Hello,

We sell toys under our own brand and have them made under contract. For next season we need a remote-controlled toy humanoid robot for children from three years up. It should roll about and turn as if dancing, play songs and stories, and light its eyes. We expect to sell 200,000 a year. It is a cheap toy, so cost counts in every choice.

The infrared handset is a separate project. It sends at 38 kHz and picks the programme, but it does not steer. The robot must receive it from in front. When the robot runs into a chair leg it has to get away by itself. It will run on hard indoor floors, at 0.1 to 0.25 m/s.

Our stylist wants a white robot with black details and see-through blue forearms, the right one a cannon and the left one a claw. A child sets each arm by hand, anywhere from hanging to level, and it stays there. Posed for the box, the robot must fit within 310 mm high, 240 mm wide and 130 mm deep. With cells it may weigh 550 g.

It runs on three alkaline AA cells, 4.5 V, and draws no more than 2.2 W while it moves and plays. Parents change the cells with a tool, and nothing small may come loose when they do.

It must pass EN 71-1, including the 90 N pull, the 110 N press and the drops. We also ask for a 30 N sideways push on the head and on either hand.

The factory is an ordinary toy maker. It has its own toolroom, presses for plastics and sheet metal, die casting, blow moulding, spring winding, welding, painting and printing, and long hand-assembly lines. Motors, circuit boards, fasteners and rubber goods come from the usual suppliers nearby.

Regards,
Product manager, toys

---

**1. What the brief loads**

- The drive carries a robot of about 463 g, or 4.5 N.
- A child pulls a hand or the head with 90 N, presses with 110 N, and pushes sideways with 30 N. These loads size the shoulders, the neck and the chest, because the drive forces are only a newton or two.
- At 200,000 a year and a low price, moulds pay for themselves, and each extra motor or sensor costs on every toy.

**2. Getting away from a chair leg with one motor**

- Two driven wheels with a motor each would steer, but they double the motor, gear train and switching for a handset that has no steering.
- One motor on a fixed axle needs a bump sensor, and still backs off along the same line.
- I choose a turret under the boots. A vertical shaft drives a crown gear on an axle with both wheels fast on it, and the turret can turn endlessly about that shaft. The motor stays in the body, so no wire turns.
- Each newton of pull twists the turret by 12 mm × 12/20 = 7.2 mN m. The tyres, 23 mm apart, resist this, so the turret normally rolls straight.
- When the body is blocked, one tyre slips and the turret swings to a new heading.
- Forwards alone, the robot would run nearly straight on an open floor and never dance. So the board now and then lets the motor stop and runs it backwards. The turret then pushes the body, which swings round like a trailer in reverse. That costs a bridge of four transistors, still less than a second motor.

**3. Weight on the tyres**

- The turret stands 13 mm in front of the body's middle and the two heel idlers 25.8 mm behind it. With the centre of mass near the middle, the turret carries 4.5 × 25.8/38.8 = 3.0 N.
- The more heavily loaded tyre takes 0.5 + 7.2/23 = 0.81 of the pull. With 1.5 N on it and a grip of 0.9, it slips at about 1.7 N of pull, or 12 mN m on the shaft.
- The turret bears on a greased collar 4.8 mm across, so friction hardly holds back its swing: 3 N × 1.8 mm × 0.1 = 0.5 mN m.
- A gap of 0.3 mm under the bush's flange lets the turret rock by 1.2 degrees. Both tyres then stay loaded over about 0.5 mm of unevenness.
- Two skids under the toes, 1 mm off the floor, catch a forward tip.

**4. Motor and gears**

- A 130 motor is the cheap standard size. I expect 8,000 rpm in travel on 4.15 V, behind its diode.
- The stages 8:32, 10:36, 10:25 and 12:20 give 60 to 1. That is 133 rpm on 24 mm tyres, or 0.17 m/s.
- At an estimated stall of 2.5 mN m and 60 % efficiency, the shaft gets 2.5 × 36 × 0.6 = 54 mN m. A tyre slips at 12, so the motor does not stall against a wall.
- A worm would save stages, but it locks when a child pushes the robot along. These gears turn back.
- Teeth are module 0.5. Every mesh pairs acetal with nylon, and the gears run on 2 mm steel.

**5. A body split front and back**

- A left and right split would run a seam down the chest and through the dome's seat. Front and back shells part at the arms' axes, so closing them traps both shoulders and the neck.
- Walls are 1.8 mm. The cores follow the large raised panels on chest and legs to keep about 2 mm there.
- Six screws from behind and four from below hold the shells.

**6. Arms that stay where they are put**

- A ratchet moves in steps and wears its teeth. Each arm instead has a 22 mm spigot, with a 12 × 2 O-ring on its tail squeezed by 15 %. I estimate 0.1 N m of friction.
- A 40 g arm with all its mass at a 100 mm hand would need 0.04 N m.
- A 90 N pull along the forearm acts about 32 mm outside the joint wall, which makes 3 N m. An inner rib 8.8 mm from the wall's middle turns this into 340 N. On 22 × 1.6 mm of rib that is about 10 MPa.
- The O-ring lies beyond both bearings, so its groove carries no bending.
- Shoulder and forearm halves close round keyed stubs on the upper arm. No wire enters an arm, so it needs no stop.

**7. Head and chest**

- A 24 mm flange on the helmet is trapped under the body's collar. A hexagonal neck stops it turning, and a 12 mm bore passes the eye leads.
- The infrared receiver looks through a black polycarbonate dome. The dome sits on a ledge, so a 110 N press does not load its staked tabs.

**8. Cells, sound and leads**

- The cells stand low in the back, centred 88 mm up. At the speaker's height, 172 mm, their 69 g would raise the centre of mass by 69 × 84/463 = 13 mm.
- The door has two tabs and one screw, which a nylon washer keeps on the door.
- Cells, switch, speaker, board and chassis all mount to the back shell, so the front lifts off without a lead.
- The four board sockets differ in series or number of ways, so no lead fits the wrong one. Combs on the gearbox and the cell bay guide the motor leads.
- A polarity guard and a 0.75 A resettable fuse protect the board. The motor has its own 0.25 A resettable fuse.

**9. Making**

- Injection moulded ABS: shells, arms, sole, door, visor, black inserts and gearbox. The forearms and visor are a clear grade.
- Injection moulded in other plastics: the dome in PC; turret, wheels, idlers and three gears in acetal; three gears and the turret bush in nylon; tyres in TPE.
- Skins have about 2 degrees of draft, inner features 0.6 to 1. Gates keep off faces that seat or slide, except on two gears, where a well sinks the stub below the running face.
- Shafts and pins are cut from 2 mm steel wire. Knurls where gears or wheels press on are still to be drawn. Contacts are stamped phosphor bronze; cell springs are coiled.
- Bought: cells, circuit boards, motor, its capacitor, speaker, switch, lamps, receiver, connectors, O-rings, the door screw's washer and 36 thread-forming screws.

**10. Assembly and service**

1. Stake dome and black inserts into the body front, and the visor into the helmet.
2. Fit the eye board and close the helmet.
3. Cement each upper arm, close shoulder and forearm round it, and fit the O-ring.
4. Fit bush and greased turret top to the gearbox base, drop in the shaft with its output gear, and press on the turret pinion with the shaft's top on an anvil. Add the axle and grease, and close the turret.
5. Add pins, gears, motor and grease, close the gearbox, and screw it to the sole. Add the idlers.
6. Fit the contacts to the back shell and twist the two end contacts' tags. Add switch, speaker and board, then chassis and head. Plug in the leads and test.
7. Lay in the arms, close the front, and fit cells and door.

For service, six rear screws and two toe screws free the front. The cemented upper arms cannot be reopened.

**11. Check against the brief**

- Size: met, about 274 high, 212 wide and 102 mm deep as posed, against 310, 240 and 130.
- Mass: met, about 463 g with cells, of 550 allowed.
- Speed: 0.17 m/s by calculation; to be tested.
- Getting away from obstacles: to be tested. It depends on tyre grip.
- Turning as if dancing: to be tested. Forwards on an open floor it runs nearly straight, so the turns come from running backwards. The idlers stand 38.8 mm behind the turret. From 2 degrees out of line, the body is square to its path after 38.8 mm × ln(1/tan 1°) = 157 mm, or 0.9 s. The idlers carry only 1.5 N and may skid sideways, which would slow the turn.
- Colours, cannon, claw and three AA cells: met. Songs, stories and lit eyes: to be tested.
- Arms: range met, with no stop, as the forearms swing about 62 mm from the middle, past a body that reaches 54 mm at the shoulders; holding to be tested.
- Power: 0.49 A × 4.5 V = 2.2 W, right at the limit; to be tested. Each change of direction starts the motor afresh. Switched straight on, it alone would take 0.7 A × 4.5 V = 3.15 W for a moment, so the board must bring it up to speed in short pulses, which lower the mean draw. The design does not include these pulses yet. The test must cover these starts.
- Infrared from in front: to be tested through the dome.
- Changing cells: the door needs a screwdriver, as asked. To be tested for its screw, which stays captive only while the washer's 2.2 mm bore grips the 2.6 mm thread, change after change. To be tested too for the two end contacts, which have no barb: with the door off and their tags straight, only the soldered leads would keep them in their slots. Their solder tags are therefore twisted by 45 degrees behind the bay's floor. There they stand 1.7 mm high behind a slot of 1.05 mm, which locks them without the leads. How hard a pull they stand needs a test.
- 90 N pull and 30 N push: to be tested. I estimate peaks of 29 MPa in the shoulder's lower web and 23 MPa at the neck. ABS yields at about 42, but only 21 is safe for a lasting load. Both peaks are above that, so this stays open: the web, now 0.9 mm thick at the parting, and the neck must be strengthened, or the ABS maker's data must show a high enough limit for brief loads, before the moulds are cut.
- 110 N press: to be tested over the whole toy.
- The rest of EN 71-1, such as sharp edges and the speaker's loudness: to be tested.
- Drops: missed. Creases outside, pocket corners and steps in the cores stay sharp, and cracks would start there. They must be rounded before the moulds are cut, which softens the panels' edges a little, and the dome, visor, door and black inserts need their seating edges rounded to match. The radius of each edge has to be worked out together with the part that seats there, and the toy then dropped.
- Cost: not costed. Moulds, bought parts and assembly have to be priced before release.

The switch's rating is missed too. It is rated at 0.5 A, but the motor alone takes about 0.7 A for a moment as it starts. With sound and lamps on, the sum stays below 0.7 + 0.49 = 1.2 A, so a switch for at least 1.2 A must replace it. Its type and size have to be settled with the suppliers, and its seat in the back shell may have to change. Switch life needs a test.

The rounded edges, the stronger switch, the knurls and the pulsed starts are not in the model below yet. They, the open strength of web and neck, and the costing all hold up its release.

design.py (build123d, millimetres) builds the pieces and their assembly, and ends with product, the parts list, where each made piece names the folder of its shop programs. Its other words: bodies: what moves as one, the first standing still; joins: how the copies of a body hold; joints: a tree, each at 0 in the pose drawn; stops: copies that meet at the end of a range; couples: gears, screws, belts and cables; rolls: how it runs on the floor; cables: drawn only; order: each copy with the way it comes from, and how far; show: about six seconds of the product at work; along: threaded on before the wire is fixed; yearly: how many are made in a year; spec: the ratings, loads, sizes and flows of such a product; drives: what moves each axis; tools: tool points with their payload. Part 1 of 4:

FILE: design.py
"""Toy humanoid robot T13: moulded shells, two hand-set arms, and a bump-and-go drive under the boots."""
import math
from bisect import bisect
from functools import cache
from itertools import accumulate

from build123d import *


FRONT, BACK = -1, 1  # the way along y in which a half shell bulges from its parting
BOTH = (-1, 1)
SEAM = (0.6, 0, 0.8)  # a round feature along y begins clear of the middle plane
S = "smooth"  # marks a point of an outline that is no corner

# ---------------------------------------------------------------- moulding
WALL = 1.8  # body and helmet
THIN = 1.5  # arms, gearbox and inner walls
SKIN_DRAFT = math.tan(math.radians(2))
DRAFT = math.tan(math.radians(1))
ASIDE = 0.06  # a panel's corners stand this far off the crease between the legs
RIB_DRAFT = math.tan(math.radians(0.6))
BLEND, ROOT_BLEND = 0.5, 0.25  # radii as a share of the wall: in its inside corners, and at the roots of ribs and bosses
LIP = (1.0, 1.55, 1.0)  # tongue on a front half: from and to below the skin, height
REBATE = (0.92, 1.2)  # its seat in the back half: below the skin, depth

# ---------------------------------------------------------------- body
# A form is rows of: z, half width, depth in front, depth behind, fullness (2 is an ellipse), x of each leg's crown,
BOOTS = ((0, 58, 53, 36, 2.7, 25, 6.5), (10, 58, 53.4, 36, 2.7, 25, 6.5), (18, 57.1, 52.2, 35.4, 2.7, 24.5, 6),
         (25, 55, 49, 34, 2.7, 24, 5.5), (31, 52.4, 44, 31.8, 2.6, 23, 5), (36, 49, 37.6, 29.2, 2.6, 22.5, 4.5),
         (40, 45.4, 31.2, 26.2, 2.5, 22, 4), (45, 40, 22, 20, 2.5, 21, 3.5))
LEGS = ((31, 47.6, 30.8, 27.4, 2.5, 22, 4), (39, 47.3, 30.4, 27, 2.5, 22, 4), (46, 46.2, 29.5, 26.2, 2.5, 21.5, 4),
        (55, 43.8, 28.2, 25.2, 2.5, 21, 3.8), (64, 41.4, 27.4, 24.6, 2.5, 20.5, 3.6), (76, 40.8, 27.4, 24.5, 2.5, 20, 3.5),
        (90, 40.4, 27.6, 24.5, 2.5, 19.5, 3), (101, 39.5, 27.6, 24.5, 2.45, 17, 1.2), (113, 38.4, 27.4, 24.5, 2.4, 11, 0),
        (123, 37, 27.2, 24.5, 2.35, 6, 0), (127.5, 33, 27, 24.5, 2.3, 3, 0), (132, 31.5, 26.8, 24.5, 2.3, 2, 0),
        (143, 30.6, 26.2, 24, 2.3, 2, 0))
CHEST = ((133, 28, 23.4, 21.6, 2.3), (138.5, 31.6, 27.4, 25, 2.3), (142, 33.9, 29.6, 26.4, 2.3), (148, 38.8, 32.6, 28, 2.3),
         (154, 43.5, 34.6, 29, 2.3), (160, 46.8, 35.6, 29.6, 2.3), (169, 48.8, 35.8, 30, 2.35), (180, 47.6, 34.8, 29.6, 2.4),
         (191, 44.6, 31.8, 27.8, 2.4), (200, 40.6, 25.6, 24.2, 2.35), (205, 36.6, 21, 20.6, 2.3), (208.2, 30.4, 17.4, 17.4, 2.2),
         (211, 19, 12.5, 12.5, 2.1))
FULLER_BEHIND = {BOOTS: 0.9, LEGS: 0.5, CHEST: 0.3}  # heels, calves and back are squarer than the front
RIM_Z = 3  # the boots' rim above the floor
SHOULDER_Z, SHOULDER_X = 191.5, 54.3  # shoulder axis, and the body's joint face
# The shoulder boss on the chest, a form along the shoulder axis
BOSS = ((33, 7, 6, 6, 2), (37.2, 14.4, 11.4, 11.4, 2.1), (42.7, 18.6, 14.6, 14.6, 2.1), (48.5, 20.8, 16.4, 16.4, 2.1),
        (SHOULDER_X + 2, 21.7, 17.2, 17.2, 2.1))
COLLAR = ((25.2, 198), (21.2, 211.7), 212.2)  # radius and z at its foot and its edge, z at the neck
BREAST_EDGE = ((22.3, 193.5, S), (31.2, 198.3, S), (41, 205.4), (56, 196), (56, 172.4), (48, 168.4, S), (40.5, 164.7, S), (28.6, 159.7, S))
BREAST = (((0, 156.7), (5.9, 156.7), (6.1, 164.2), (10.9, 166.4, S), (15.2, 171.4, S), (16.9, 179.3, S), (15.4, 187, S), (13.1, 190.7),
           *BREAST_EDGE, (12.1, 154.8), (11, 145.4), (8, 139.2), (0, 139.2)), 1.5, 1.1)
BACK_PLATE = (((0, 193.4, S), (11, 193.4, S), (22.3, 195.2, S), *BREAST_EDGE[1:], (14, 152.5, S), (0, 150, S)), *BREAST[1:])
BELT = (((0, 137.2), (44, 137.2), (44, 129.6), (14.4, 129.2), (14.2, 111), (10.2, 103.9, S), (0, 97.2)), 2.1, 0.7)
BACK_BELT = (((0, 137.2), (44, 137.2), (44, 129.6), (0, 129.6)), *BELT[1:])
TRUNKS = (((0, 133), (31, 133), (30.4, 127.4), (23.4, 120.4, S), (16.8, 111.2, S), (11.4, 101.8, S), (0, 94)), 1.2, 1.6)
KNEE_BAND = (((0, 86.3), (10.8, 94, S), (21, 96.2, S), (30.3, 93.6, S), (39.5, 88, S), (50, 85), (50, 69), (42, 67, S), (33, 64.8, S),
              (19, 63.5, S), (8, 64.8, S), (0, 66.8)), 1.5, 1.2)
KNEE_CAP = (((0, 82.9), (9.7, 87.9, S), (21, 89.8, S), (30.4, 87.8, S), (41, 83.6, S), (49, 81), (49, 73), (42.5, 70.8, S), (33.5, 68, S),
             (19, 66.5, S), (8.5, 67.9, S), (0, 70.1)), 2.6, 0.7)
WELT = ((66, 28), (66, 1), (0, 1))
TOE_CAP = (((0, 25.7), (10.1, 30, S), (21.6, 31.8, S), (33.4, 29.3, S), (45.4, 21.6, S), (53.6, 12.6), *WELT), 1.0, 0.8)
HEEL_CAP = (((0, 24), (25, 25, S), (45, 22, S), (53.6, 12.6), *WELT), *TOE_CAP[1:])
# The core follows the panels, so that the wall under them is CORED_WALL thick. Outline and panel height of the cores that leave room
# for the belt insert's pocket and the switch's seat
CORED_WALL, CORE_INSET = 2, 1.3
BELT_CORE = (((11, 130.7), (44, 130.7), (44, 136.1), (11, 136.1)), BELT[1])
SHIELD_CORE = (((0, 119), (13, 119), (13, 111.4), (9.3, 104.8, S), (0, 99)), BELT[1])
TRUNKS_CORE = (((0, 128.4), (26.8, 128.4), (26.8, 126.4), (22.2, 121.4, S), (15.4, 111.8, S), (10.2, 102.6, S), (0, 96.2)), TRUNKS[1])
PART_CORED = 0.65
ANKLE = dict(at=(54.6, 40.3), lean=18, r=13.2, cap_r=10.4, cap=2.6, root=12)  # discs on the legs' sides: the face's middle as x and z
KNEE = dict(at=(44.7, 80), lean=2, r=9.4, cap_r=5.2, cap=1.7, root=8)
HIP = dict(x=(43.4, 45.6), z=(124.9, 101.5), root=33, deep=7, ribs=4, notch=1.3)  # ribbed blocks: x and z at top and bottom
DIMPLES = ((CHEST, BREAST[1], 152.3), (LEGS, 0, 90), (BOOTS, TOE_CAP[1], 14.2))  # down the middle: form, height of the panel there, z
DIMPLE_R, DIMPLE_DEPTH = 3.2, 0.3
DOME_Z = 179
DOME_D = 21.2
DOME_Y = -35.4
DOME_RISE = 5
DOME_SEAT = -32  # y of the ledge that takes a push on the dome
DOME_WINDOW = 15  # through that ledge, for the infrared
DOME_TAB_X = 9.8
BEZEL = (12.6, -36.2, DOME_SEAT + THIN)  # ring round the dome: radius, y of its crown and of its inner face
GRILLE = ((163.9, 5.2), (161.3, 8), (158.7, 6))  # z and width of the three arched slots
GRILLE_SLOT, GRILLE_ARCH = 1.1, 0.6
# The black belt insert
BUCKLE = ((0, 133.8, S), (7, 133.3, S), (11.2, 131.2, S), (11.4, 126.5, S), (7.9, 119.6, S), (3.5, 114.8, S), (0, 113.6, S))
BUCKLE_Y = (-26.6, -31.2)  # its seat and its face
BUCKLE_MIDDLE = 125.6
BUCKLE_PEGS = ((-4.5, 128.5), (4.5, 128.5))
# The black instep insert
INSTEP = ((0, 49.9, S), (7, 50.2, S), (11.6, 50.6, S), (13.4, 47.8, S), (14.3, 41.5, S), (13.2, 37.6, S), (10.6, 37.2, S), (6, 38.3, S),
          (0, 38.8, S))
INSTEP_SURROUND = ((0, 50), (12.2, 50.7), (13.6, 48), (14.4, 41.5), (13.6, 37.4), (10.6, 37.1), (0, 38.8))  # its pocket's wall
INSTEP_X = 22.4
INSTEP_ROLL = (-22.6, 38, 14.6, 12.9)  # its face is a barrel: y and z of the axis, radius in the middle and at the ends
INSTEP_SEAT = (-27.2, 43.5, 28)  # y, z and lean of its pocket's floor
INSTEP_PEGS, INSTEP_PAD_Y = ((-7, 42.5), (7, 42.5)), -24.2
INSERT_PLAY = 0.15
# Staked pegs and tabs
PEG_D = 2.4
PEG_HOLE = 2.6
STAKE = (4.2, 0.9)  # a peg's head: diameter and height
TAB = (1, 4)  # thickness and width
TAB_STAKE = (0.7, 0.8)  # a tab's head: spread and height

# ---------------------------------------------------------------- head
HELMET = ((210, 18.6, 22.4, 17.5, 2.1), (213.5, 21, 24, 20.6, 2.1), (218.7, 25, 25.6, 25, 2.15), (224.5, 28.6, 26.6, 28, 2.2),
          (233, 30.5, 27.2, 30, 2.2), (244.5, 31.2, 27, 30.6, 2.2), (250.5, 30.6, 26.6, 30, 2.15), (256, 29, 25.2, 28.4, 2.1),
          (261.7, 26.4, 22.8, 25.6, 2.05), (267.3, 21.2, 18.2, 20.6, 2), (270.3, 16.2, 14, 15.8, 2), (273, 9, 7.8, 8.8, 2),
          (274, 3, 2.6, 2.9, 2))
CHIN_Z = 212.5  # the helmet's underside at the neck
WINDOW = ((0, 243.8), (4.6, 243.8), (5.7, 247.9), (11.6, 247.8, S), (17.5, 246.4, S), (21.9, 242.7, S), (23.3, 235.6, S), (21.7, 226.5, S),
          (17.4, 220.8, S), (11.8, 218, S), (8.4, 217.4), (7.5, 220.4), (0, 220.4))
FRAME = (((0, 250.6, S), (10, 250.4, S), (19, 249.2, S), (25.2, 245.4, S), (27.2, 236.3, S), (26, 225.4, S), (21.4, 218.6, S),
          (12, 215.3, S), (0, 214.9, S)), 1.4, 1.3)
BROW = (((0, 262, S), (15, 259.8, S), (23.6, 256, S), (27.6, 252.6), (26.6, 250.2), (22.6, 253, S), (13, 256.9, S), (0, 258.6, S)),
        1.3, 0.8)
EAR_PLATE = (((22, 241.2), (40, 243), (40, 222), (22, 223.8)), 0.7, 11.5)  # outline, height, half its depth
JAW = (((0, 217), (24, 221.5), (34, 221.5), (34, 217.6), (21, 215.6, S), (0, 214)), 0.6, 0.4)
FOREHEAD = (((0, 259.8), (11.9, 258.4), (10, 249), (0, 249)), 0.5, 0.5)
CREST = (((0, 257.6, S), (2.4, 256.6, S), (4.2, 253.8, S), (5.3, 250.2), (4.2, 242.5), (0, 242.5)), 3, 0.9)
CHIN = (((0, 222), (7, 222), (6.8, 211), (0, 211)), 2.8, 0.6)
CREST_CORE = (((0, 255.6), (1.6, 255.6), (3, 251), (2.4, 245.8), (0, 245.8)), CREST[1])
CHIN_CORE = (((0, 218.7), (5.6, 218.7), (5.6, 215.1), (0, 215.1)), CHIN[1])
CHIN_RIBS, CHIN_RIB = (214.6, 216.4, 218.2), (5.4, 0.5, 0.3)  # z of each; half length, half width, height
EAR = dict(at=(35.1, 233.6), lean=0, r=9.8, cap_r=6.3, cap=1.9, root=9, neck=(8.4, 2.6))
FACE_Y = -15  # the white face behind the visor
VISOR_RISE, VISOR_WALL = 0.3, 1.3
VISOR_TABS = (22.5, 235.6)  # x and z
EYE_X, EYE_Z, EYE_HOLE = 13.2, 233.6, 3.6

# ---------------------------------------------------------------- arms; a shoulder's origin lies on its axis at the body's middle
ARM_X = SHOULDER_X + 0.6  # the arm's joint face
# The shoulder armour's arch, a form along the axis
ARMOUR = ((ARM_X - 2, 20, 18, 18, 2.4), (56.5, 25.6, 19.8, 19.8, 2.45), (60.5, 29.8, 21, 21, 2.5), (68, 31.4, 21.6, 21.6, 2.5),
          (76, 30.2, 20.8, 20.8, 2.5), (86, 24.6, 17, 17, 2.4))
# The armour's outline at the parting, and at its front
ARMOUR_SIDE = (((50, 40), (50, -4.4), (60, -4.4), (69, -1.6, S), (77, 7.6, S), (81.4, 17.2, S), (82.8, 27, S), (82, 40)),
               ((50, 39), (50, -3.4), (59.6, -3.4), (63.8, -0.6, S), (67.4, 6.4, S), (72, 15.4, S), (76.4, 26, S), (79, 39)))
ARMOUR_DEEP = 23.5
ARMOUR_PANEL = (((63.2, 6.4), (70.8, 15.6, S), (76.6, 24), (59.6, 24.6), (58, 15, S), (57.8, 7.6)), 0.6, 0.6)
ARMOUR_CAP = (70.2, 28.4, 9, 6.2, 11.5)  # x, z, and half its length, height and depth
RIVET = (60, 3.6, 3.9, 2.2, 22.2)  # x, z, ring and stud radius, y
ARMOUR_DIMPLE = (64.2, 22.8)
# The shoulder under the armour
DISC = ((ARM_X - 2, 23.4, 17.4, 17.4, 2.2), (58, 24.8, 18.2, 18.2, 2.2), (62, 25.4, 18.4, 18.4, 2.2), (66.4, 22.4, 16.2, 16.2, 2.2),
        (68.6, 14, 10.5, 10.5, 2.1))
DISC_DROP = 2
ELBOW_AT = (85.2, -7.6)  # x and z of the corner in which upper arm and forearm meet
UPPER_DROOP = 18  # the upper arm's slope below level
ARM_BEND = 40  # the forearm's angle forward of hanging, with the armour upright
TOE_IN = 2.2
ELBOW_LEG = 10.5  # from that corner to the cuff and to the forearm
ELBOW_R = (11.2, 9.2, 9.2)  # at the cuff, midway and at the forearm
CUFF = (13.2, 14.6, 12)  # radius at its face and its root, length
POSE_LEFT = 6
# Forearms, as radius and z from the elbow's corner, with the radius of each edge
FOREARM_TOP = ((0, -ELBOW_LEG - 0.2), (10.2, -ELBOW_LEG - 0.45, 0.8), (11, -13.4), (16.4, -18.4, 9), (18, -28, 20), (18.2, -45, 20))
CANNON = (*FOREARM_TOP, (17.4, -52.2, 1), (15.9, -52.8), (15.7, -66.4, 0.8), (13.9, -67), (13.3, -74, 10), (12.4, -79, 0.8), (0, -79.8))
CANNON_ROOM = ((0, -12.7), (8.8, -13.1), (9.8, -14.4), (15, -19.2, 8), (16.5, -28, 20), (16.7, -45, 20), (16.1, -50.6), (14.4, -51.6),
               (14.2, -65), (12.4, -66), (11.8, -74, 10), (11.1, -77.5), (0, -78.2))
MUZZLE = ((4.9, 9.2, -89.6), (10.6, 4.8, -88.4))  # two crossed bars: half width, half depth, z of the end
CLAW_ARM = (*FOREARM_TOP, (17.6, -52.4, 1), (15.9, -54.4), (16.7, -56.6, 1), (16.6, -60.2, 1), (0, -61.2))
CLAW_ROOM = (*CANNON_ROOM[:6], (16.2, -51.4), (14.4, -53.6), (14.6, -58.6), (0, -59.5))
SIDE_DISC = dict(at=(21.6, -34.2), lean=0, r=9, cap_r=6.6, cap=0.5, root=9)
CANNON_LINE = ((-6.6, -16), (-5.6, -30.6), (7.2, -36.4), (7.2, -50))  # the cranked groove on the front
CLAW_LINE = ((7.4, -17), (6.6, -34), (-7.2, -40.8), (-7.4, -50))
GROOVE = (1, 0.45)  # width and depth
TOP_TAB = (2, -11.4, -16, 0.7)  # half width, z from and to, height
CLAW = ((-9.6, -58), (-12.6, -64.5, S), (-13.6, -71.6), (-13.4, -77), (-8.4, -82.4), (-5.9, -79.6), (-7.2, -72.8), (-4.6, -68.6),
        (-1.2, -67.8), (3.2, -71.6), (4.2, -75.8), (2, -79.8), (-4, -82.8), (-6.8, -86.6), (-5.8, -90), (0.8, -89), (9, -84, S),
        (14.2, -75.6, S), (14.2, -68, S), (10.2, -58))
CLAW_HOLLOW = ((-8.4, -56), (-11.3, -64.8), (-12.2, -71.6), (-12, -76.4), (-8.6, -80), (-7.6, -79), (-8.6, -72.4), (-5.4, -67.3),
               (-0.8, -66.3), (4.5, -70.9), (5.6, -76), (3, -80.8), (-3.1, -83.9), (-5.2, -86.8), (-4.8, -88.4), (0.4, -87.6), (8, -83, S),
               (12.8, -75.2, S), (12.8, -68.2, S), (8.8, -56))
CLAW_DEEP = 4.6
PALM = ((-8.6, -57), (-11.8, -64.6), (-12.6, -71), (-8, -71.4), (-5.2, -67.6), (-0.8, -66.8), (4, -70.8), (5.2, -75), (12.4, -76),
        (13, -68), (9.4, -57))
PALM_HOLLOW = ((-7, -55), (-10.2, -64.8), (-10.6, -69.4), (-8.8, -69.6), (-6, -66.2), (-0.2, -65.2), (5.4, -70), (6.4, -73.6), (11, -74.2),
               (11.4, -68.2), (7.8, -55))
PALM_DEEP = 7
FINGER_PADS = (((-12.6, -72.4), (-12.4, -76.6), (-8.6, -80.8), (-7, -79.2), (-8.2, -73)),
               ((5, -76.6), (3.1, -80), (8, -83.2), (12.2, -77.4)), ((2, -81), (-3.4, -83.6), (-3.8, -87.8), (0.4, -87.8), (6.8, -84)))
PAD_DEEP = 5.8
KNUCKLES = ((-6.6, -63.8, 3.6), (8.4, -70.8, 3.3))  # x, z, radius
KNUCKLE_RISE = 1

# ---------------------------------------------------------------- screws and their bosses
BIG = dict(d=2.6, pilot=2.1, clear=2.9, boss=5.4, well=5.8, floor=1.8)
SMALL = dict(d=2.3, pilot=1.85, clear=2.6, boss=4.6, well=5.1, floor=1.3)
TINY = dict(d=2, pilot=1.6, clear=2.2, boss=4.2)
TUBE_WALL, SOCKET = 1.2, 1.2  # a back half's boss, and how far it reaches over the front half's
# Form, x, z, height of a cored panel there; y where the bosses meet
BODY_SCREWS, BODY_JOINT = ((CHEST, 29, 194, PART_CORED), (CHEST, 26, 149, 0), (LEGS, 31, 77.5, KNEE_CAP[1])), -11
HELMET_SCREWS, HELMET_JOINT = ((0, 260), (0, 223.5)), -5
SHOULDER_SCREWS, SHOULDER_JOINT = ((68.5, 18.5), (63.4, -16)), -4
CANNON_SCREWS, CLAW_SCREWS = ((0, -25, -6), (0, -71, -3)), ((-0.6, -24.5, -6), (4.4, -64.2, 0))  # x, z, y where the bosses meet
BODY_LIPS, HELMET_LIPS = ((BOOTS, 7, 21), (LEGS, 57, 66), (LEGS, 91.5, 99.5), (CHEST, 143, 167)), ((245.5, 267),)

# ---------------------------------------------------------------- neck, shoulder and elbow joints
NECK_R, NECK_BORE, NECK_PLAY = 10, 12, 0.12  # the hexagon's corner radius, the way for the leads, and the play round it
NECK_FLANGE = (24, 207.3, 210.1)  # diameter, z from and to
# The spigot runs in the body's joint wall and in a rib 9 further in. A pull of 90 N along the forearm, 3 N m, gives 7 and 10 MPa on
# these two, and 11 MPa at the root of the spigot's two loose halves
SPIGOT_D, SHOULDER_BORE = 22, 22.2
SPIGOT_END, SPIGOT_STEP = 36.6, 42.6  # x of the tail's end, and of the journal's
SPIGOT_BORES = (7.6, 17)  # in the tail, and in the journal
SPIGOT_FLANGE = (26, 48.2, 50.6)  # behind the body's joint wall: diameter, x from and to
SPIGOT_BLEND = 0.4  # at its root, and at its flange's
JOINT_WALL = 1.7  # the body's wall at the joint face is so many times as thick as its skin
# The friction ring lies on the tail, beyond both bearings, where its groove bears no bending. O-ring 12 x 2, squeezed 15 % in a groove
# that it fills to 77 %: 0.1 N m and more, against 0.008 N m of the arm's weight
TAIL_D, RING_SEAT = 15.2, 15.4
RING_BORE = 12
RING_CORD = 2
RING_GROOVE = 2.4
RING_X = 39.2
SHOULDER_RIBS = ((43.2, 44.8, 14, SHOULDER_BORE), (38.1, 39.9, 10.5, RING_SEAT))  # bearing and ring seat: x from and to, half height, bore
ELBOW_KEYS = ((7.6, 9.4, 6.6), (6.6, 8.2, 6.4))  # at the cuff and at the forearm: the key's corner radius, flange radius, bore
ELBOW_CONES = ((0.2, 0.25), (0.4, 0.5))  # its end faces: rise in the middle, fall at the rim; the second clears the forearm's gates
ELBOW_NECK = 2.65
ELBOW_FLANGE = 2.4
ELBOW_WALL = 1.6
ARM_END = 1.45  # the end walls of cuff and upper arm are so many times as thick as their skin
SPIGOT_WALL = 1.8  # and the wall that carries the spigot, 18 MPa under that pull
ARM_WEB = 0.9  # webs box in the open half shells: their thickness at the parting
ARM_BLEND = 0.6  # in the shoulder's inside corners and at the webs' roots
SHOULDER_WEBS = (10.6, SHOULDER_SCREWS[1][1])  # z above the spigot, and through the lower screw's boss
KEY_PLAY = 0.08
ELBOW_PEG = (2.5, 0.15, 4, 4.8)  # locates the two halves: diameter, play, length, boss

# ---------------------------------------------------------------- cells, bay, door and contacts
CELL_D, CELL_L, CELL_NUB = 14.3, 50.3, (5.1, 1.2)  # IEC LR6 (AA): 14.5 across at most, 49.2 to 50.5 long
CELL_Y, CELL_Z, CELL_PITCH = 18.8, 88, 14.8
BAY_X, BAY_HALF, BAY_FLOOR = 22.3, 28.5, 11.4
DOOR_Y = 26.5
DOOR_T = 1.6
DOOR_X = 23.6
DOOR_Z = (54.4, 124.2)
DOOR_PLAY = 0.25
DOOR_SCREW_Z, DOOR_BOSS_Y = 120.4, 18
DOOR_COLLAR = 2.3  # stands above the screw's head
KEEPER = (5, 2.2, 0.3)  # a nylon washer that stays on the door's screw: diameter, bore, thickness
DOOR_TABS, DOOR_TAB = (-11, 11), (6, 2.2, 1.4)  # x; width, reach, thickness
DOOR_STUB = 0.8  # the tabs' pockets reach so far past their tips, where the door is gated
DOOR_GRIP = (8, (108, 110.5, 113))  # half length, and z of its three ribs
BAY_PAD = (25.6, 49.4, 126.2, 28.2)  # the flat on the back of the legs: half width, z from and to, y
CONTACT_T = 0.25
CONTACT_SLOT = 0.4
CONTACT_LIP = 1  # it stands proud of the pip, so that a cell put in backwards makes no contact
CONTACT_BACKING = 0.5  # the pad behind a contact
CONTACT_HALF = 6
CONTACT_Y = (BAY_FLOOR - CELL_Y, DOOR_Y - CELL_Y - 0.15)
CONTACT_TAG = (-4.3, 2.2, 5)  # solder tag: x, width, length
TAG_TWIST = (1, 2, 45)  # locks it behind the bay's floor: start below the contact's edge, length, degrees
PIP = (2.6, 0.6)  # meets a cell's nub or centres a spring: diameter of its top, height
BARB = (2.4, 6.5)  # keeps a bridge contact in its slot: width, length
BARB_GAP = 0.8
BARB_ROOT = -0.5
BARB_R = 1
BARB_ANGLE = 5.7
BARB_PRELOAD = 4  # degrees further than it sits
# A coil spring behind each cell: 3.5 N on the shortest cell, 6 N on the longest
SPRING_D = 5
SPRING_WIRE = 0.5
SPRING_COILS = 3.5
SPRING_FREE = 7.5
CELL_ROOM = 2 * (BAY_HALF - CONTACT_BACKING - CONTACT_T)
SPRING_FITTED = CELL_ROOM - PIP[1] - CELL_L

# ---------------------------------------------------------------- electrics
# Cells, switch, speaker, main board and chassis are all on the body's back, so that no lead runs to the front
BOARD = (54, 30)
BOARD_T = 1.2
BOARD_Y, BOARD_Z = -14, 175  # its underside, and its middle
BOARD_SCREWS = [(hand * 23.4, 5) for hand in BOTH]
BOARD_BOSS = 8.5  # long, at the tip of a post that is cored from behind like a screw's well
BOARD_HOLE = 3
BOARD_CORNER = 2
# JST series. past: the body beyond the outer pins; high and top: the socket's and the mated plug's height
PH = dict(pitch=2, pin=0.6, hole=0.75, past=1.95, y=(-2.8, 1.7), high=6, top=8)
XH = dict(pitch=2.5, pin=0.8, hole=1, past=2.45, y=(-3.4, 2.35), high=7, top=9.8)
ZH = dict(pitch=1.5, pin=0.5, hole=0.73, past=1.5, y=(-2.2, 1.3), high=4.5, top=5.6)
# Series, ways, and the middle of its pins on the board. No two are alike, so each lead fits its own socket only
SOCKETS = {"battery": (PH, 2, -22.5, -2.2), "motor": (XH, 2, -16.5, -9), "speaker": (ZH, 2, 22.5, -2.2), "eyes": (PH, 3, 14, 11.4)}
SOCKET_WALL = 0.5
SOCKET_FLOOR = 1.5
LEAD_PITCH = 2.54
LEAD_HOLE = 0.9
WIRE_PITCH = 2.8
WIRE_HOLE = 0.7
RECEIVER, RECEIVER_PINS_Y = (5, 7, 2.8, 2), -6  # width, height, thickness, lens radius
RECEIVER_STAND = 7.5  # above the board
EYE_BOARD = (36, 11)
EYE_BOARD_T = 1
EYE_BOARD_Y = -9
EYE_SCREW_X = 7
EYE_WIRES_Y = 3.4
SPEAKER_D = 36
SPEAKER_H = 5.5
SPEAKER_RIM = 2.4
SPEAKER_GASKET = 0.7
SPEAKER_TRAY = 3
SPEAKER_FLOOR = 29
SPEAKER_CUP = 16
SPEAKER_SHEET = 0.5
SPEAKER_Y, SPEAKER_Z, SPEAKER_SCREW_X = 24, 172, 19.8
SPEAKER_RIM_Y = SPEAKER_Y - SPEAKER_GASKET - SPEAKER_SHEET  # where two screws' heads hold its rim
SPEAKER_BOSS_Y = SPEAKER_RIM_Y + 0.15  # short of the rim, so that the heads always press on it
SPEAKER_SLOTS = (7, 3.8, 1.9, 14.4)  # count, pitch, width, radius of their field
SWITCH_Y = 20.3
SWITCH_Z = 133.4
SWITCH_BODY = (11, 5.8, 5)
SWITCH_PLATE = (19.6, 0.5)
SWITCH_EARS = 7.5
SWITCH_LEVER = (3, 8)
SWITCH_TRAVEL = 3
SWITCH_PIN = (3, 3.4)  # pitch and length
LEAD_D = 1  # 26 AWG
BAY_COMB = (-10, 108, 3)  # on the bay's back, it holds the leads that climb past it: x, z, gaps

# ---------------------------------------------------------------- sole and idlers
SOLE_Z, SOLE_T, SOLE_PLAY = 4.5, 1.8, 0.25
SOLE_TOP = SOLE_Z + SOLE_T
SOLE_FLAT = 55.2  # x of a flat on its edge, which keeps the gate's stub off the boot
SOLE_SCREWS, SOLE_LUG = ((29, -47.5), (14, 30.2)), (5.6, 8)  # x, y; a lug's width and height
SOLE_RIB = (44, -30, 14, 3)  # stiffening ribs: x, y from and to, height
SKID, SKID_D, SKID_Z = (16, -42), 9, 1
IDLER_X = 32
IDLER_Y = 25.8
IDLER_D = 15
IDLER_W = 6
IDLER_HUB = 0.4  # stands proud of the rim on each side, and of its gate's stub
IDLER_AXLE = 80
SADDLE = (1.5, 7, 10.1)  # thickness, width, top
AXLE_FINS, AXLE_FIN = (26, 38), (1.5, 10)  # the body stands on the axle each side of an idler: x; thickness, height
# Steel rod, and moulded bores that run on it or grip it
ROD_D = 2
ROD_CHAMFER = 0.2
RUN_BORE = 2.15
PRESS_BORE = 1.95

# ---------------------------------------------------------------- turret
TURRET_Y = -13
TURRET_R = 21
TURRET_Z = (4.2, 26.3)
TURRET_PLAY = 0.8
TURRET_RIM = (23, 1.3, 1)  # keeps the turret from being pulled out of the sole: radius, thickness, gap under it
WHEEL_D = 24
WHEEL_X = 8.9  # the hub's inner end
RIM_D = 19.2
TYRE_W = 4
TYRE_GRIP = 0.6  # stretched on by 3 %
TYRE_AT = 0.6  # from the hub's inner end
WHEEL_HUB, WHEEL_FLANGE = (5, 5.9), (21, 0.9)
AXLE_Z, AXLE_L = WHEEL_D / 2, 36
AXLE_RIBS, AXLE_RIB = (8, 15.7), (1.4, 4)  # x; thickness and half width
TURRET_SCREW_Y = 13
NECK_D = 8
NECK_FIT = 8.2
NECK_TOP = 32
NECK_FOOT = (5.5, 19.8)
# The robot's weight, 3 N here, stands on a small greased collar on top of the neck, which drags it by 0.5 mN m. The turret rocks about
# that collar by 1.2 degrees until it meets the bush's flange, so both tyres stay loaded over 0.5 mm of unevenness between them
BUSH_COLLAR = (4.8, 0.3)  # diameter, height
BUSH_FLANGE = (34, 1.2)  # diameter, thickness
BUSH_GAP = 0.3  # under that flange
BUSH_D = 10.6
BUSH_PLAY = 0.3
BUSH_RIBS = (3, 1, 0.03)  # crush ribs take up that play: count, diameter, bite
BUSH_PEG_Y = 9.5
SHAFT_Z = (15.4, 36.7)  # both its gears are pressed on flush with its ends

# ---------------------------------------------------------------- gears and gearbox
# Teeth, pins, thrust faces and the turret's neck get silicone grease
MODULE = 0.5
SHIFT = 0.3
THINNER = 0.04
ADDENDUM = (0.9, 1)  # of a pinion and of a wheel, in modules
END_PLAY = 0.1  # behind the axle's crown, which the teeth push out of mesh
CLUSTER_PLAY = 0.15  # above a cluster, which stands on its boss
PRESSURE = math.radians(20)
# 8:32, 10:36, 10:25, 12:20, 60 to 1
MOTOR_TEETH = 8
CROWN_TEETH = 32
PINION_TEETH = 10
MIDDLE_TEETH = 36  # sets its pin 1.6 clear of the crown's rim
OUTPUT_TEETH = 25
TURRET_TEETH = 12
AXLE_TEETH = 20
# A crown's tooth at three places: radius, width at root and tip
CROWN_TOOTH = {CROWN_TEETH: ((7.4, 0.8, 0.36), (8, 1.2, 0.47), (8.8, 1.5, 0.38)),
               AXLE_TEETH: ((4.7, 0.83, 0.3), (5.2, 1.38, 0.44), (5.9, 1.6, 0.26))}
CROWN_ROOT, CROWN_TIP, CROWN_DISC = 0.62, 0.4, 1.2  # below and above the pitch plane
# Faces of the gears, upward
OUTPUT_Z = (33.7, SHAFT_Z[1])
MIDDLE_Z = (33.7, 37.3, 39.5)  # its wheel runs 0.6 above the output gear, clear of that gear's gate
CROWN_Z = (36.7, 39.8)
CROWN_HUB = (4.2, 46.7)  # diameter, top
CROWN_STEADY = (7.6, 2.4, 0.05)  # a post under the crown's rim, opposite the motor's pinion: radius, diameter, gap
TURRET_PINION_Z = (SHAFT_Z[0], 19.2)
PINION_COLLAR = (4, 0.4)  # its thrust face, on the end away from the gate: diameter, height
GATE_WELL = (2.4, 0.6)  # sinks a pin gate's stub under a running face: diameter, depth
MOTOR_PINION = (6.2, 3.6)  # its tip from the crown's axis, and its length
OUTPUT_AT = Vector(0, TURRET_Y)
MIDDLE_AT = OUTPUT_AT + Vector(-0.8, 0.6) * (MODULE * (PINION_TEETH + OUTPUT_TEETH) / 2)
CROWN_AT = MIDDLE_AT + Vector(0, MODULE * (PINION_TEETH + MIDDLE_TEETH) / 2)
# 130 can
MOTOR_D = 20.1
MOTOR_FLATS = 15.1
MOTOR_L = 25
MOTOR_CAP = 5
MOTOR_BOSS = (6.1, 1.6)
MOTOR_SHAFT = 9
MOTOR_TAGS = (6.6, 2, 3)
MOTOR_PLAY = 0.03  # in its cradle
MOTOR_X, MOTOR_Z = CROWN_AT.X + 13, CROWN_Z[1] + CROWN_DISC + CROWN_ROOT + MODULE * (MOTOR_TEETH / 2 + SHIFT)
CASE_Z = (TURRET_Z[1] + BUSH_GAP + BUSH_FLANGE[1], MOTOR_Z + 9.3)
CASE = ((-18.8, 15.6, 10), (-18.8, -15.4, 8), (-5, -22, 6), (9, -22, 8), (9, -8.1, 0.75), (32.7, -8.1, 2.5), (32.7, 15.6, 2.5))
CASE_ROOM = ((-17.3, 14.1, 8.5), (-17.3, -14.5, 6.5), (-4.6, -20.5, 4.5), (7.5, -20.5, 6.5), (7.5, -6.6), (31.2, -6.6), (31.2, 14.1))
CASE_CORNER = ((-4.2, -9.9), (-4.2, -21.2), (8.2, -21.2, 7.2), (8.2, -9.9))  # solid between the bush's seat and the wall
CASE_SCREWS = (((-22.8, 0), (-18.2, 0)), ((13, -12.1), (8.5, -7.6)))  # hole, and the way to the wall
CASE_FEET, CASE_FOOT = (((-27, -13), (-14, -11)), ((27, -15), (27, -4.5)), ((0, 19.1), (0, 12.5))), (8, 2.6)
CASE_EAR, CASE_LUG = 1.8, 8  # of the lid and of the base, at the two screws
CRADLES = (11, 23)  # x of the ribs in which the motor lies
CASE_STOP = (1.3, -16, 0.15, 10)  # a rib in the body that the gearbox comes up against under load: thickness, y, gap, height
COMB = (25.5, 3, 1.2, 0.85, 4.5)  # on the lid, it grips the motor's leads: x, length, tooth, gap, height
PIN_L, PIN_BOSS, PIN_SEAT = 22, 4.6, 2.03
MIDDLE_COLLAR = 3.7  # the middle cluster stands on it, clear of the output gear's teeth


# ================================================================ sculpted forms, panels and plain features
@cache
def even(form):
    """A form's rows at even steps, on curves that never overshoot them."""
    rows = [(*r, 0, 0)[:7] for r in form]
    steps = [math.hypot(b[0] - a[0], max(abs(v - u) for u, v in zip(a[1:4], b[1:4]))) for a, b in zip(rows, rows[1:])]
    rates = [[(v - u) / h for u, v in zip(a, b)] for a, b, h in zip(rows, rows[1:], steps)]
    slopes = [rates[0], *([2 * p * q / (p + q) if p * q > 0 else 0 for p, q in zip(a, b)] for a, b in zip(rates, rates[1:])), rates[-1]]
    run, count, out = [0, *accumulate(steps)], max(round(sum(steps) / 5), 8), []
    for i in range(count + 1):
        k = min(bisect(run, s := run[-1] * i / count), len(steps)) - 1
        t, h = (s - run[k]) / steps[k], steps[k]
        out.append([(1 + 2 * t) * (1 - t) ** 2 * a + t * (1 - t) ** 2 * h * p + t * t * (3 - 2 * t) * b + t * t * (t - 1) * h * q
                    for a, b, p, q in zip(rows[k], rows[k + 1], slopes[k], slopes[k + 1])])
    return out


@cache
def levels(form, side, off):
    """One half's sections, off outside the skin: z, half width, depth, fullness, crown, crease, draft."""
    rows, deep, out = even(form), 2 if side == FRONT else 3, []
    for k, r in enumerate(rows):
        a, b = rows[max(k - 1, 0)], rows[min(k + 1, len(rows) - 1)]
        sw, sd = ((b[i] - a[i]) / (b[0] - a[0]) for i in (1, deep))
        shift = -off * (sw + sd) / math.hypot(2, sw + sd)
        grown = [size + off * math.hypot(1, s) + s * shift for size, s in ((r[1], sw), (r[deep], sd))]
        out.append((r[0] + shift, *grown, r[4] + FULLER_BEHIND.get(form, 0) * (side == BACK), *r[5:],
                    SKIN_DRAFT * min(math.hypot(1, sw), 3)))
    return out


def depth(form, side, off, x, z):
    """How far the skin, grown by off, stands from the parting at x and z."""
    rows = levels(form, side, off)
    k = min(max(bisect([r[0] for r in rows], z), 1), len(rows) - 1)
    t = min(max((z - rows[k - 1][0]) / (rows[k][0] - rows[k - 1][0]), 0), 1)
    _, w, d, n, crown, crease, _ = (a + (b - a) * t for a, b in zip(rows[k - 1], rows[k]))
    if abs(x) < crown:
        return d - crease * (1 - abs(x) / crown) ** 2.4
    return d * max(1 - ((abs(x) - crown) / (w - crown)) ** n, 0) ** (1 / n)


def quarter(level, side, past=2, count=12):
    """Evenly spaced points of a section, from just past the parting round to the middle."""
    z, w, d, n, crown, crease, lean = level
    fine = [Vector(w + lean * past, -side * past, z)]
    for k in range(121):
        c, s = (abs(f(k * math.pi / 240)) ** (2 / n) for f in (math.cos, math.sin))
        fine.append(Vector(crown + (w - crown - lean * d * s) * c, side * d * s, z))
    fine += [Vector(crown * (1 - k / 20), side * (d - crease * (k / 20) ** 2.4), z) for k in range(1, 21) if crown]
    run = [0, *accumulate((b - a).length for a, b in zip(fine, fine[1:]))]
    spots = [(bisect(run, s := run[-1] * k / count) - 1, s) for k in range(count)]
    return [*(fine[i] + (fine[i + 1] - fine[i]) * ((s - run[i]) / (run[i + 1] - run[i])) for i, s in spots), Vector(0, fine[-1].Y, z)]


def curve(points, closed=False):
    return Edge.make_spline(points, periodic=closed, parameters=list(range(len(points) + closed)))


def section(level, side):
    left = quarter(level, side)
    right = [Vector(-p.X, p.Y, p.Z) for p in left[::-1]]
    return Wire([*([curve(left), curve(right)] if level[4] else [curve(left + right[1:])]), Edge.make_line(right[-1], left[0])])


@cache
def skin(form, side, off=0):
    """The lofted half of a form, grown by off; it reaches a little past the parting."""
    return Solid.make_loft([section(level, side) for level in levels(form, side, off)])


def beyond(side, y=0):
    """All that lies on the other side of the plane at y."""
    return Solid.make_box(700, 100, 700, Plane((-350, y - (100 if side == BACK else 0), -350)))


def whole(half):
    """An outline from its half, which begins and ends at x = 0."""
    ends = [[] if len(p) == 2 and len(q) == 2 and p[1] == q[1] else [p] for p, q in ((half[0], half[1]), (half[-1], half[-2]))]
    return (*ends[0], *half[1:-1], *ends[1], *((-x, *rest) for x, *rest in half[-2:0:-1]))


@cache
def strokes(outline, step=None):
    """An outline from corner to corner, as points with the way in which each moves when it grows."""
    flat = [Vector(p[0], 0, p[1]) for p in outline]
    hand = math.copysign(1, sum(a.X * b.Z - a.Z * b.X for a, b in zip(flat, flat[1:] + flat[:1])))
    corners = [k for k, p in enumerate(outline) if len(p) == 2]
    spans = [(flat * 2)[a:b + 1] for a, b in zip(corners, corners[1:] + [corners[0] + len(flat)])] if corners else [flat + flat[:1]]
    out = []
    for span in spans:
        edge = Edge.make_spline(span, tangents=None if corners else [(span[1] - span[-2]).normalized()] * 2, scale=False)
        count = 1 if len(span) == 2 and not step else max(round(edge.length / (step or 1.8)), 2)
        out.append([[edge @ (k / count), (edge % (k / count)).cross(Vector(0, -hand, 0))] for k in range(count + bool(corners))])
    if not corners:
        return out
    mitres = [((a := before[-1][1]) + (b := after[0][1])) / (1 + a.dot(b)) for before, after in zip(out[-1:] + out, out)]
    along = lambda way: way.cross(Vector(0, 1, 0))
    slides = [(start.dot(along(run[0][1])), end.dot(along(run[-1][1]))) for run, start, end in zip(out, mitres, mitres[1:] + mitres[:1])]
    return [[(p, way + along(way) * (first + (last - first) * k / (len(run) - 1))) for k, (p, way) in enumerate(run)]
            for run, (first, last) in zip(out, slides)]


def traced(outline, place, step=None):
    """The wire of an outline, each point put by place(point, outward)."""
    runs = [[place(*p) for p in stroke] for stroke in strokes(outline, step)]
    return Wire([Edge.make_line(*run) if len(run) == 2 else curve(run, len(runs) == 1) for run in runs])


def prism(outline, y0, y1, grow=0, draft=DRAFT):
    """An outline in x and z, grown, drawn from y0 to y1 and narrowing on the way."""
    ends = (y0, grow), (y1, grow - draft * abs(y1 - y0))
    return Solid.make_loft([traced(tuple(outline), lambda p, out: p + out * g + Vector(0, y, 0)) for y, g in ends], ruled=True)


def panel(form, side, outline, height, bevel, sunk=0.5):
    """A panel that stands proud of a form's skin, with bevelled edges."""
    spread = bevel * (0.5 + sunk / height)

    def at(off, grow, least):
        return lambda p, out: (q := p + out * grow) + Vector(0, side * max(depth(form, side, off, q.X, q.Z), least), 0)

    foot, top = at(-sunk, spread, 2.5), at(height + sunk, -spread, 5)
    far = max(abs(top(*p).Y) for stroke in strokes(outline, 3) for p in stroke) + 2

    def drawn(place, y):
        return lambda p, out: Vector((q := place(p, out)).X, y, q.Z) + out * (DRAFT * side * (q.Y - y))

    cutter = Solid.make_loft([traced(outline, place, 3) for place in (drawn(foot, -side), foot, top, drawn(top, side * far))], ruled=True)
    return skin(form, side, height) & (Pos(ASIDE, 0, 0) * cutter)


def raised(form, side, half, height, bevel):
    return panel(form, side, whole(half), height, bevel)


def panel_core(form, side, outline, height, inset=0):
    """What the mould's core takes out from under a panel."""
    return Pos(ASIDE, 0, 0) * prism(outline, -side, side * 38, -inset) & skin(form, side, height - CORED_WALL)


def rounded(points, plane=Plane.XY):
    """A polygon; a third number rounds that corner."""
    with BuildSketch() as sketch:
        Polygon(*[p[:2] for p in points], align=None)
        for x, y, radius in (p for p in points if len(p) == 3):
            fillet(sketch.vertices().sort_by_distance((x, y, 0))[0], radius)
    return plane * sketch.sketch.face()

def turned(profile, plane=Plane.XY):
    """A profile of radius and height, turned about the plane's normal."""
    return plane * Solid.revolve(rounded(profile, Plane.XZ), 360, Axis.Z)


def revolved(profile):
    """A whole piece from its profile of radius and z."""
    with BuildPart() as piece:
        with BuildSketch(Plane.XZ):
            add(rounded(profile))
        revolve(axis=Axis.Z)
    return piece.part


def post(x, z, y0, y1, d, draft=RIB_DRAFT):
    """A boss or core pin along y, d across at y0 and wider toward y1."""
    plane = Plane((x, y0, z), SEAM, (0, y1 - y0, 0))
    return Solid.make_cone(d / 2, d / 2 + draft * abs(y1 - y0), abs(y1 - y0), plane) if draft else Solid.make_cylinder(d / 2, abs(y1 - y0),
                                                                                                                       plane)


def pillar(x, y, z0, z1, d, draft=RIB_DRAFT):
    """The same along z."""
    plane = Plane((x, y, z0), (0.6, 0.8, 0), (0, 0, z1 - z0))
    return Solid.make_cone(d / 2, d / 2 + draft * abs(z1 - z0), abs(z1 - z0), plane) if draft else Solid.make_cylinder(d / 2, abs(z1 - z0),
                                                                                                                       plane)


def rod(y, z, x0, x1, d):
    return Solid.make_cylinder(d / 2, abs(x1 - x0), Plane((x0, y, z), (0, 0, 1), (x1 - x0, 0, 0)))


def block(xs, ys, zs):
    return Solid.make_box(*(abs(b - a) for a, b in (xs, ys, zs)), Plane((min(xs), min(ys), min(zs))))


def oblong(x0, x1, z0, z1):
    x0, x1 = sorted((x0, x1))
    return (x0, z0), (x1, z0), (x1, z1), (x0, z1)


def tapered(face, length, draft=DRAFT):
    """A flat face drawn along the vector length, narrowing on the way."""
    way = Vector(length)
    return Solid.extrude_taper(face if face.normal_at().dot(way) > 0 else -face, way, math.degrees(math.atan(draft)))


def pad(x0, x1, z0, z1, radius, y0, y1, draft=DRAFT):
    """A rounded rectangle in x and z, drawn from y0 to y1."""
    return tapered(rounded([(*p, radius) for p in oblong(x0, x1, z0, z1)], Plane.XZ.offset(-y0)), (0, y1 - y0, 0), draft)


def corners(solid, where, inside=True):
    """A solid's sharp inside corners, or its outside ones; where picks them by their middle."""
    beside, found = {}, []
    for face in solid.faces():
        for edge in face.edges():
            beside.setdefault(edge, []).append(face)
    for edge, faces in beside.items():
        if len(faces) == 2 and where(at := edge @ 0.5):
            turn = faces[0].normal_at(at) - faces[1].normal_at(at)
            if turn.length > 0.4 and solid.is_inside(at + turn * 0.03) == inside:
                found.append(edge)
    return found


def boss_roots(solid, side, places):
    """The corners in which the screw bosses at x and z stand on a half shell's wall."""
    near = BIG["well"] / 2 + TUBE_WALL + 1
    return corners(solid, lambda at: at.Y * side > 12 and any(math.dist(place, (at.X, at.Z)) < near for place in places))


def blended(core, radius, side, where=lambda at: True):
    """A core with its edges on one side of the parting rounded, so that the wall round it has no notch."""
    solid = core.solid()
    edges = corners(solid, lambda at: at.Y * side > 0 and where(at), inside=False)
    return solid.fillet(radius, edges) if edges else solid


def side_disc(hand, side, off, at, lean, r, cap_r, cap, root, neck=None):
    """A stepped disc on a flank; with off below 0, its hollow."""
    way = Vector(hand * math.cos(math.radians(lean)), 0, math.sin(math.radians(lean)))
    plane = Plane((hand * at[0], 0, at[1]), (0, -side, 0), way)
    stem = neck[0] if neck else r
    if off:
        return turned(((0, -root + off), (stem + off, -root + off), (stem + off, off - 0.3, -off * BLEND), (0, off + 0.3)), plane)
    waist = ((stem, -neck[1] - 0.1), (r, -neck[1])) if neck else ()
    return turned(((0, -root), (stem, -root), *waist, (r, -0.25, 0.8), (cap_r, 0), (cap_r - 0.2, cap * 0.7, cap * 0.45), (0, cap)), plane)


def dimple(x, y, z, toward=(0, -1, 0)):
    """The dish round a pin gate."""
    way = Vector(toward).normalized()
    return Solid.make_sphere(DIMPLE_R,
                             Plane(Vector(x, y, z) + way * (DIMPLE_R - DIMPLE_DEPTH), way,
                                   (1, 0, 0) if not way.X else way.cross(Vector(0, 0, 1))))


def along_x(hand, z=0):
    """Lays a form that is built along z onto a shoulder axis."""
    return Location((0, 0, z), (0, 90 * hand, 0))


def flat(points, z):
    return rounded(points, Plane.XY.offset(z))


def lug(at, toward, d, z0, z1, draft=RIB_DRAFT):
    """A round-ended ear in plan, from its hole at toward a wall, drawn from z0 to z1."""
    with BuildSketch(Plane.XY.offset(z0)) as plan:
        SlotCenterPoint(((at[0] + toward[0]) / 2, (at[1] + toward[1]) / 2), at, d)
    return tapered(plan.sketch.face(), (0, 0, z1 - z0), draft)


def pilot(x, z, y0, y1, screw):
    """The cored hole of a thread-forming screw, with its lead-in, from the face at y0."""
    deep = abs(y1 - y0)
    r = screw["pilot"] / 2 + RIB_DRAFT * screw["d"]
    return turned(((0, -0.2), (r + 0.3, -0.2), (r + 0.3, 0), (r, 0.4), (r - RIB_DRAFT * deep, deep), (0, deep)),
                  Plane((x, y0, z), SEAM, (0, y1 - y0, 0)))


def tube(x, z, joint, far, screw):
    """The back half's boss: it reaches over the tip of the front half's."""
    return post(x, z, joint - SOCKET, far, screw["well"] + 2 * TUBE_WALL, DRAFT)


def well(x, z, joint, far, screw):
    """What is cored out of that boss: the socket, the screw's hole and the well for its head."""
    socket, floor = screw["boss"] / 2 + 0.1, screw["floor"]
    profile = ((0, -SOCKET - 0.3), (socket + 0.3, -SOCKET - 0.3), (socket, -SOCKET + 0.3), (socket, 0), (screw["clear"] / 2, 0),
               (screw["clear"] / 2, floor), (screw["well"] / 2, floor), (screw["well"] / 2 + DRAFT * (far - joint), far - joint),
               (0, far - joint))
    return turned(profile, Plane((x, joint, z), SEAM, (0, 1, 0)))


UPRIGHT = Rot(-90, 0, 0)  # turns a feature along y, at x and z, so that it points down at x and y


def lip(form, side, hand, z0, z1):
    """A stretch of the tongue on a front half's rim, or of the rebate that takes it."""
    def edge(off, more):
        rows = levels(form, side, -off)
        zs = [z0 - more + (z1 - z0 + 2 * more) * k / 5 for k in range(6)]
        spans = [(rows[(k := bisect([r[0] for r in rows], z)) - 1], rows[k]) for z in zs]
        return [(hand * (a[1] + (b[1] - a[1]) * (z - a[0]) / (b[0] - a[0])), z, *((S,) if zs[0] < z < zs[-1] else ()))
                for z, (a, b) in zip(zs, spans)]

    if side == FRONT:
        return prism(edge(LIP[0], 0) + edge(LIP[1], 0)[::-1], -0.3, LIP[2], draft=0)
    return prism(edge(REBATE[0], 0.6) + edge(WALL + 0.8, 0.6)[::-1], -0.3, REBATE[1], draft=0)


def key_section(radius, roll, plane, length):
    """A polygon prism whose corners lie on the partings of both the plug and its socket."""
    angles = sorted({a % 360 for k in (0, 180) for a in (k, k + roll, k - roll, *((k + 90,) if roll < 30 else ()))})
    return plane * Solid.extrude(rounded([(radius * math.sin(math.radians(a)), radius * math.cos(math.radians(a))) for a in angles]),
                                 (0, 0, length))


def peg(x, z, root, face, staked):
    """A peg from root through a wall whose inner face lies at y = face; staked, it has its head."""
    r, (head_d, head) = PEG_D / 2, STAKE
    tip = ((r, 0), (head_d / 2, 0), (r, head)) if staked else ((r, head * (head_d ** 2 / 4 + head_d / 2 * r + r * r) / (3 * r * r)),)
    return turned(((0, root - face), (r + RIB_DRAFT * (face - root), root - face), *tip, (0, tip[-1][1])),
                  Plane((x, face, z), SEAM, (0, 1, 0)))


def tab_slot(x, z, seat, play=0.1):
    thick, wide = TAB
    return block((x - thick / 2 - play, x + thick / 2 + play), (seat - 1, seat + 2), (z - wide / 2 - play, z + wide / 2 + play))


def tab(x, z, root, face, staked):
    """A flat tab from root through a wall whose inner face lies at y = face; staked, it has its head."""
    (thick, wide), (spread, head) = TAB, TAB_STAKE
    straight = head * (1 + spread * (thick + wide) / (thick * wide) + 4 * spread ** 2 / (3 * thick * wide))
    ring = lambda y, more=0: Wire.make_polygon([(x + a, y, z + b) for a,
                                                b in oblong(-thick / 2 - more, thick / 2 + more, -wide / 2 - more, wide / 2 + more)])
    stem = Solid.make_loft([ring(root), ring(face + (0 if staked else straight))])
    return stem + Solid.make_loft([ring(face, spread), ring(face + head)]) if staked else stem


# ================================================================ outer forms; off below 0 gives the room inside
def joint_face(hand, side, x, toward):
    """What is cut away to leave a joint face at x, with its draft."""
    lean = -toward * SKIN_DRAFT
    return tapered(rounded(((hand * (x - 3 * lean), -3 * side), (hand * (x + 30 * lean), 30 * side), (hand * (x + toward * 9), 30 * side),
                            (hand * (x + toward * 9), -3 * side)), Plane.XY.offset(-45)), (0, 0, 90), 0)


def hip_block(hand, side, off):
    (x0, x1), (z0, z1), count = HIP["x"], HIP["z"], HIP["ribs"]
    if off:
        edge = [(x0 - HIP["notch"] + off, z0 + off), (x1 - HIP["notch"] + off, z1 - off)]
    else:
        steps = ((0, -HIP["notch"]), (0.2, -0.25, S), (0.5, 0, S), (0.8, -0.25, S))
        edge = [(x0 + (x1 - x0) * (k + t) / count + out, z0 + (z1 - z0) * (k + t) / count, *mark) for k in range(count)
                for t, out, *mark in steps] + [(x1 - HIP["notch"], z1)]
    outline = [(hand * x, *rest) for x, *rest in ((HIP["root"] + off, z0 + off), *edge, (HIP["root"] + off, z1 - off))]
    return prism(outline, -side, side * (HIP["deep"] + off), draft=SKIN_DRAFT)


@cache
def body_form(side, off=0):
    (foot_r, foot_z), (edge_r, edge_z), neck_z = COLLAR
    collar = turned(((0, foot_z + off), (foot_r + off, foot_z + off), (edge_r + off, edge_z + off, 0.6), (0, neck_z + 0.4 + off)),
                    Plane((0, 0, 0), (0, -side, 0), (0, 0, 1)))
    parts = [skin(form, side, off) for form in (BOOTS, LEGS, CHEST)] + [collar]
    for hand in BOTH:
        outside = Pos(0, 0, SHOULDER_Z) * joint_face(hand, side, SHOULDER_X + off * JOINT_WALL, 1)
        boss, hip = along_x(hand, SHOULDER_Z) * skin(BOSS, side, off) - outside, hip_block(hand, side, off)
        if off:
            boss, hip = (blended(core, -off * BLEND, side, lambda at: abs(at.X) > HIP["root"] + 2) for core in (boss, hip))
        parts += [boss, side_disc(hand, side, off, **ANKLE), side_disc(hand, side, off, **KNEE), hip]
    return [part - beyond(side, -side * (0.6 + 0.02 * k)) for k, part in enumerate(parts)]


def body_skin(side):
    """The solid outside of one half of the body, with its panels."""
    panels = ((BOOTS, TOE_CAP), (LEGS, TRUNKS), (CHEST, BREAST)) if side == FRONT else ((BOOTS, HEEL_CAP), (CHEST, BACK_PLATE))
    with BuildPart() as half:
        add(body_form(side))
        add([raised(form, side, *sizes) for form, sizes in (*panels, (LEGS, KNEE_BAND))])
        add([raised(LEGS, side, *sizes) for sizes in (BELT if side == FRONT else BACK_BELT, KNEE_CAP)])
        add([beyond(side), block((-80, 80), (-80, 80), (-5, RIM_Z))], mode=Mode.SUBTRACT)
    return half.part


def body_room(side):
    """The hollow of one half of the body, which follows its panels, and then those that stand on others."""
    plate, front = BREAST if side == FRONT else BACK_PLATE, side == FRONT
    with BuildPart() as room:
        add(body_form(side, -WALL))
        add([*(panel_core(form, side, whole(half), height, CORE_INSET) for form, (half, height, _) in ((CHEST, plate), (LEGS, KNEE_BAND))),
             *(panel_core(LEGS, side, [(hand * x, z) for x, z in BELT_CORE[0]], BELT_CORE[1]) for hand in BOTH),
             *([panel_core(LEGS, side, whole(TRUNKS_CORE[0]), TRUNKS_CORE[1])] if front else [])])
        add([panel_core(LEGS, side, whole(KNEE_CAP[0]), KNEE_CAP[1], CORE_INSET),
             *([panel_core(LEGS, side, whole(SHIELD_CORE[0]), SHIELD_CORE[1])] if front else [])])
    return room.part


@cache
def helmet_form(side, off=0):
    under = turned(((0, CHIN_Z - 0.4 - off), (40, CHIN_Z + 1 - off), (40, 200), (0, 200)), Plane((0, 0, 0), (0, -side, 0), (0, 0, 1)))
    return [skin(HELMET, side, off) - under, *(side_disc(hand, side, off, **EAR) for hand in BOTH)], under


def helmet_skin(side):
    parts, under = helmet_form(side)
    with BuildPart() as half:
        add(parts)
        outline, height, deep = EAR_PLATE
        add([prism([(hand * x, z) for x, z in outline], -side * 0.4, side * deep) & skin(HELMET, side, height) for hand in BOTH])
        for sizes in (JAW, BROW, FRAME, FOREHEAD, CREST, CHIN) if side == FRONT else (JAW,):
            add(raised(HELMET, side, *sizes))
        if side == FRONT:
            reach, wide, high = CHIN_RIB
            add([panel(HELMET, side, oblong(-reach, reach, z - wide, z + wide), CHIN[1] + high, 0.05) for z in CHIN_RIBS])
        add([beyond(side), under], mode=Mode.SUBTRACT)
    return half.part


UPPER_WAY = Vector(math.cos(math.radians(UPPER_DROOP)), 0, -math.sin(math.radians(UPPER_DROOP)))
ELBOW = Vector(ELBOW_AT[0], 0, ELBOW_AT[1])
CUFF_AT = ELBOW - UPPER_WAY * ELBOW_LEG
FOREARM_TURN = Rot(-ARM_BEND, 0, 0) * Rot(0, TOE_IN, 0)
FOREARM_WAY = Plane(FOREARM_TURN).z_dir * -1
ELBOW_ANGLE = UPPER_WAY.get_angle(FOREARM_WAY)


def forearm_place(hand):
    """Where a forearm lies on its shoulder; hand is 1 for the left arm."""
    return Pos(hand * ELBOW.X, 0, ELBOW.Z) * Rot(-ARM_BEND, 0, 0) * Rot(0, hand * TOE_IN, 0)


def elbow_place(hand):
    """The upper arm lies in the plane of its two ends, with -z along the forearm."""
    upper, fore = (Vector(hand * v.X, v.Y, v.Z) for v in (UPPER_WAY, FOREARM_WAY))
    return Plane((hand * ELBOW.X, 0, ELBOW.Z), upper - fore * upper.dot(fore), -fore).location


def elbow_plane(t, side):
    """Square to the upper arm's curved axis, from the cuff (0) to the forearm (1)."""
    radius, angle = ELBOW_LEG / math.tan(math.radians(ELBOW_ANGLE / 2)), math.radians(ELBOW_ANGLE) * (1 - t)
    return Plane((radius * (math.cos(angle) - 1), 0, radius * math.sin(angle) - ELBOW_LEG), (0, -side, 0),
                 (math.sin(angle), 0, -math.cos(angle)))
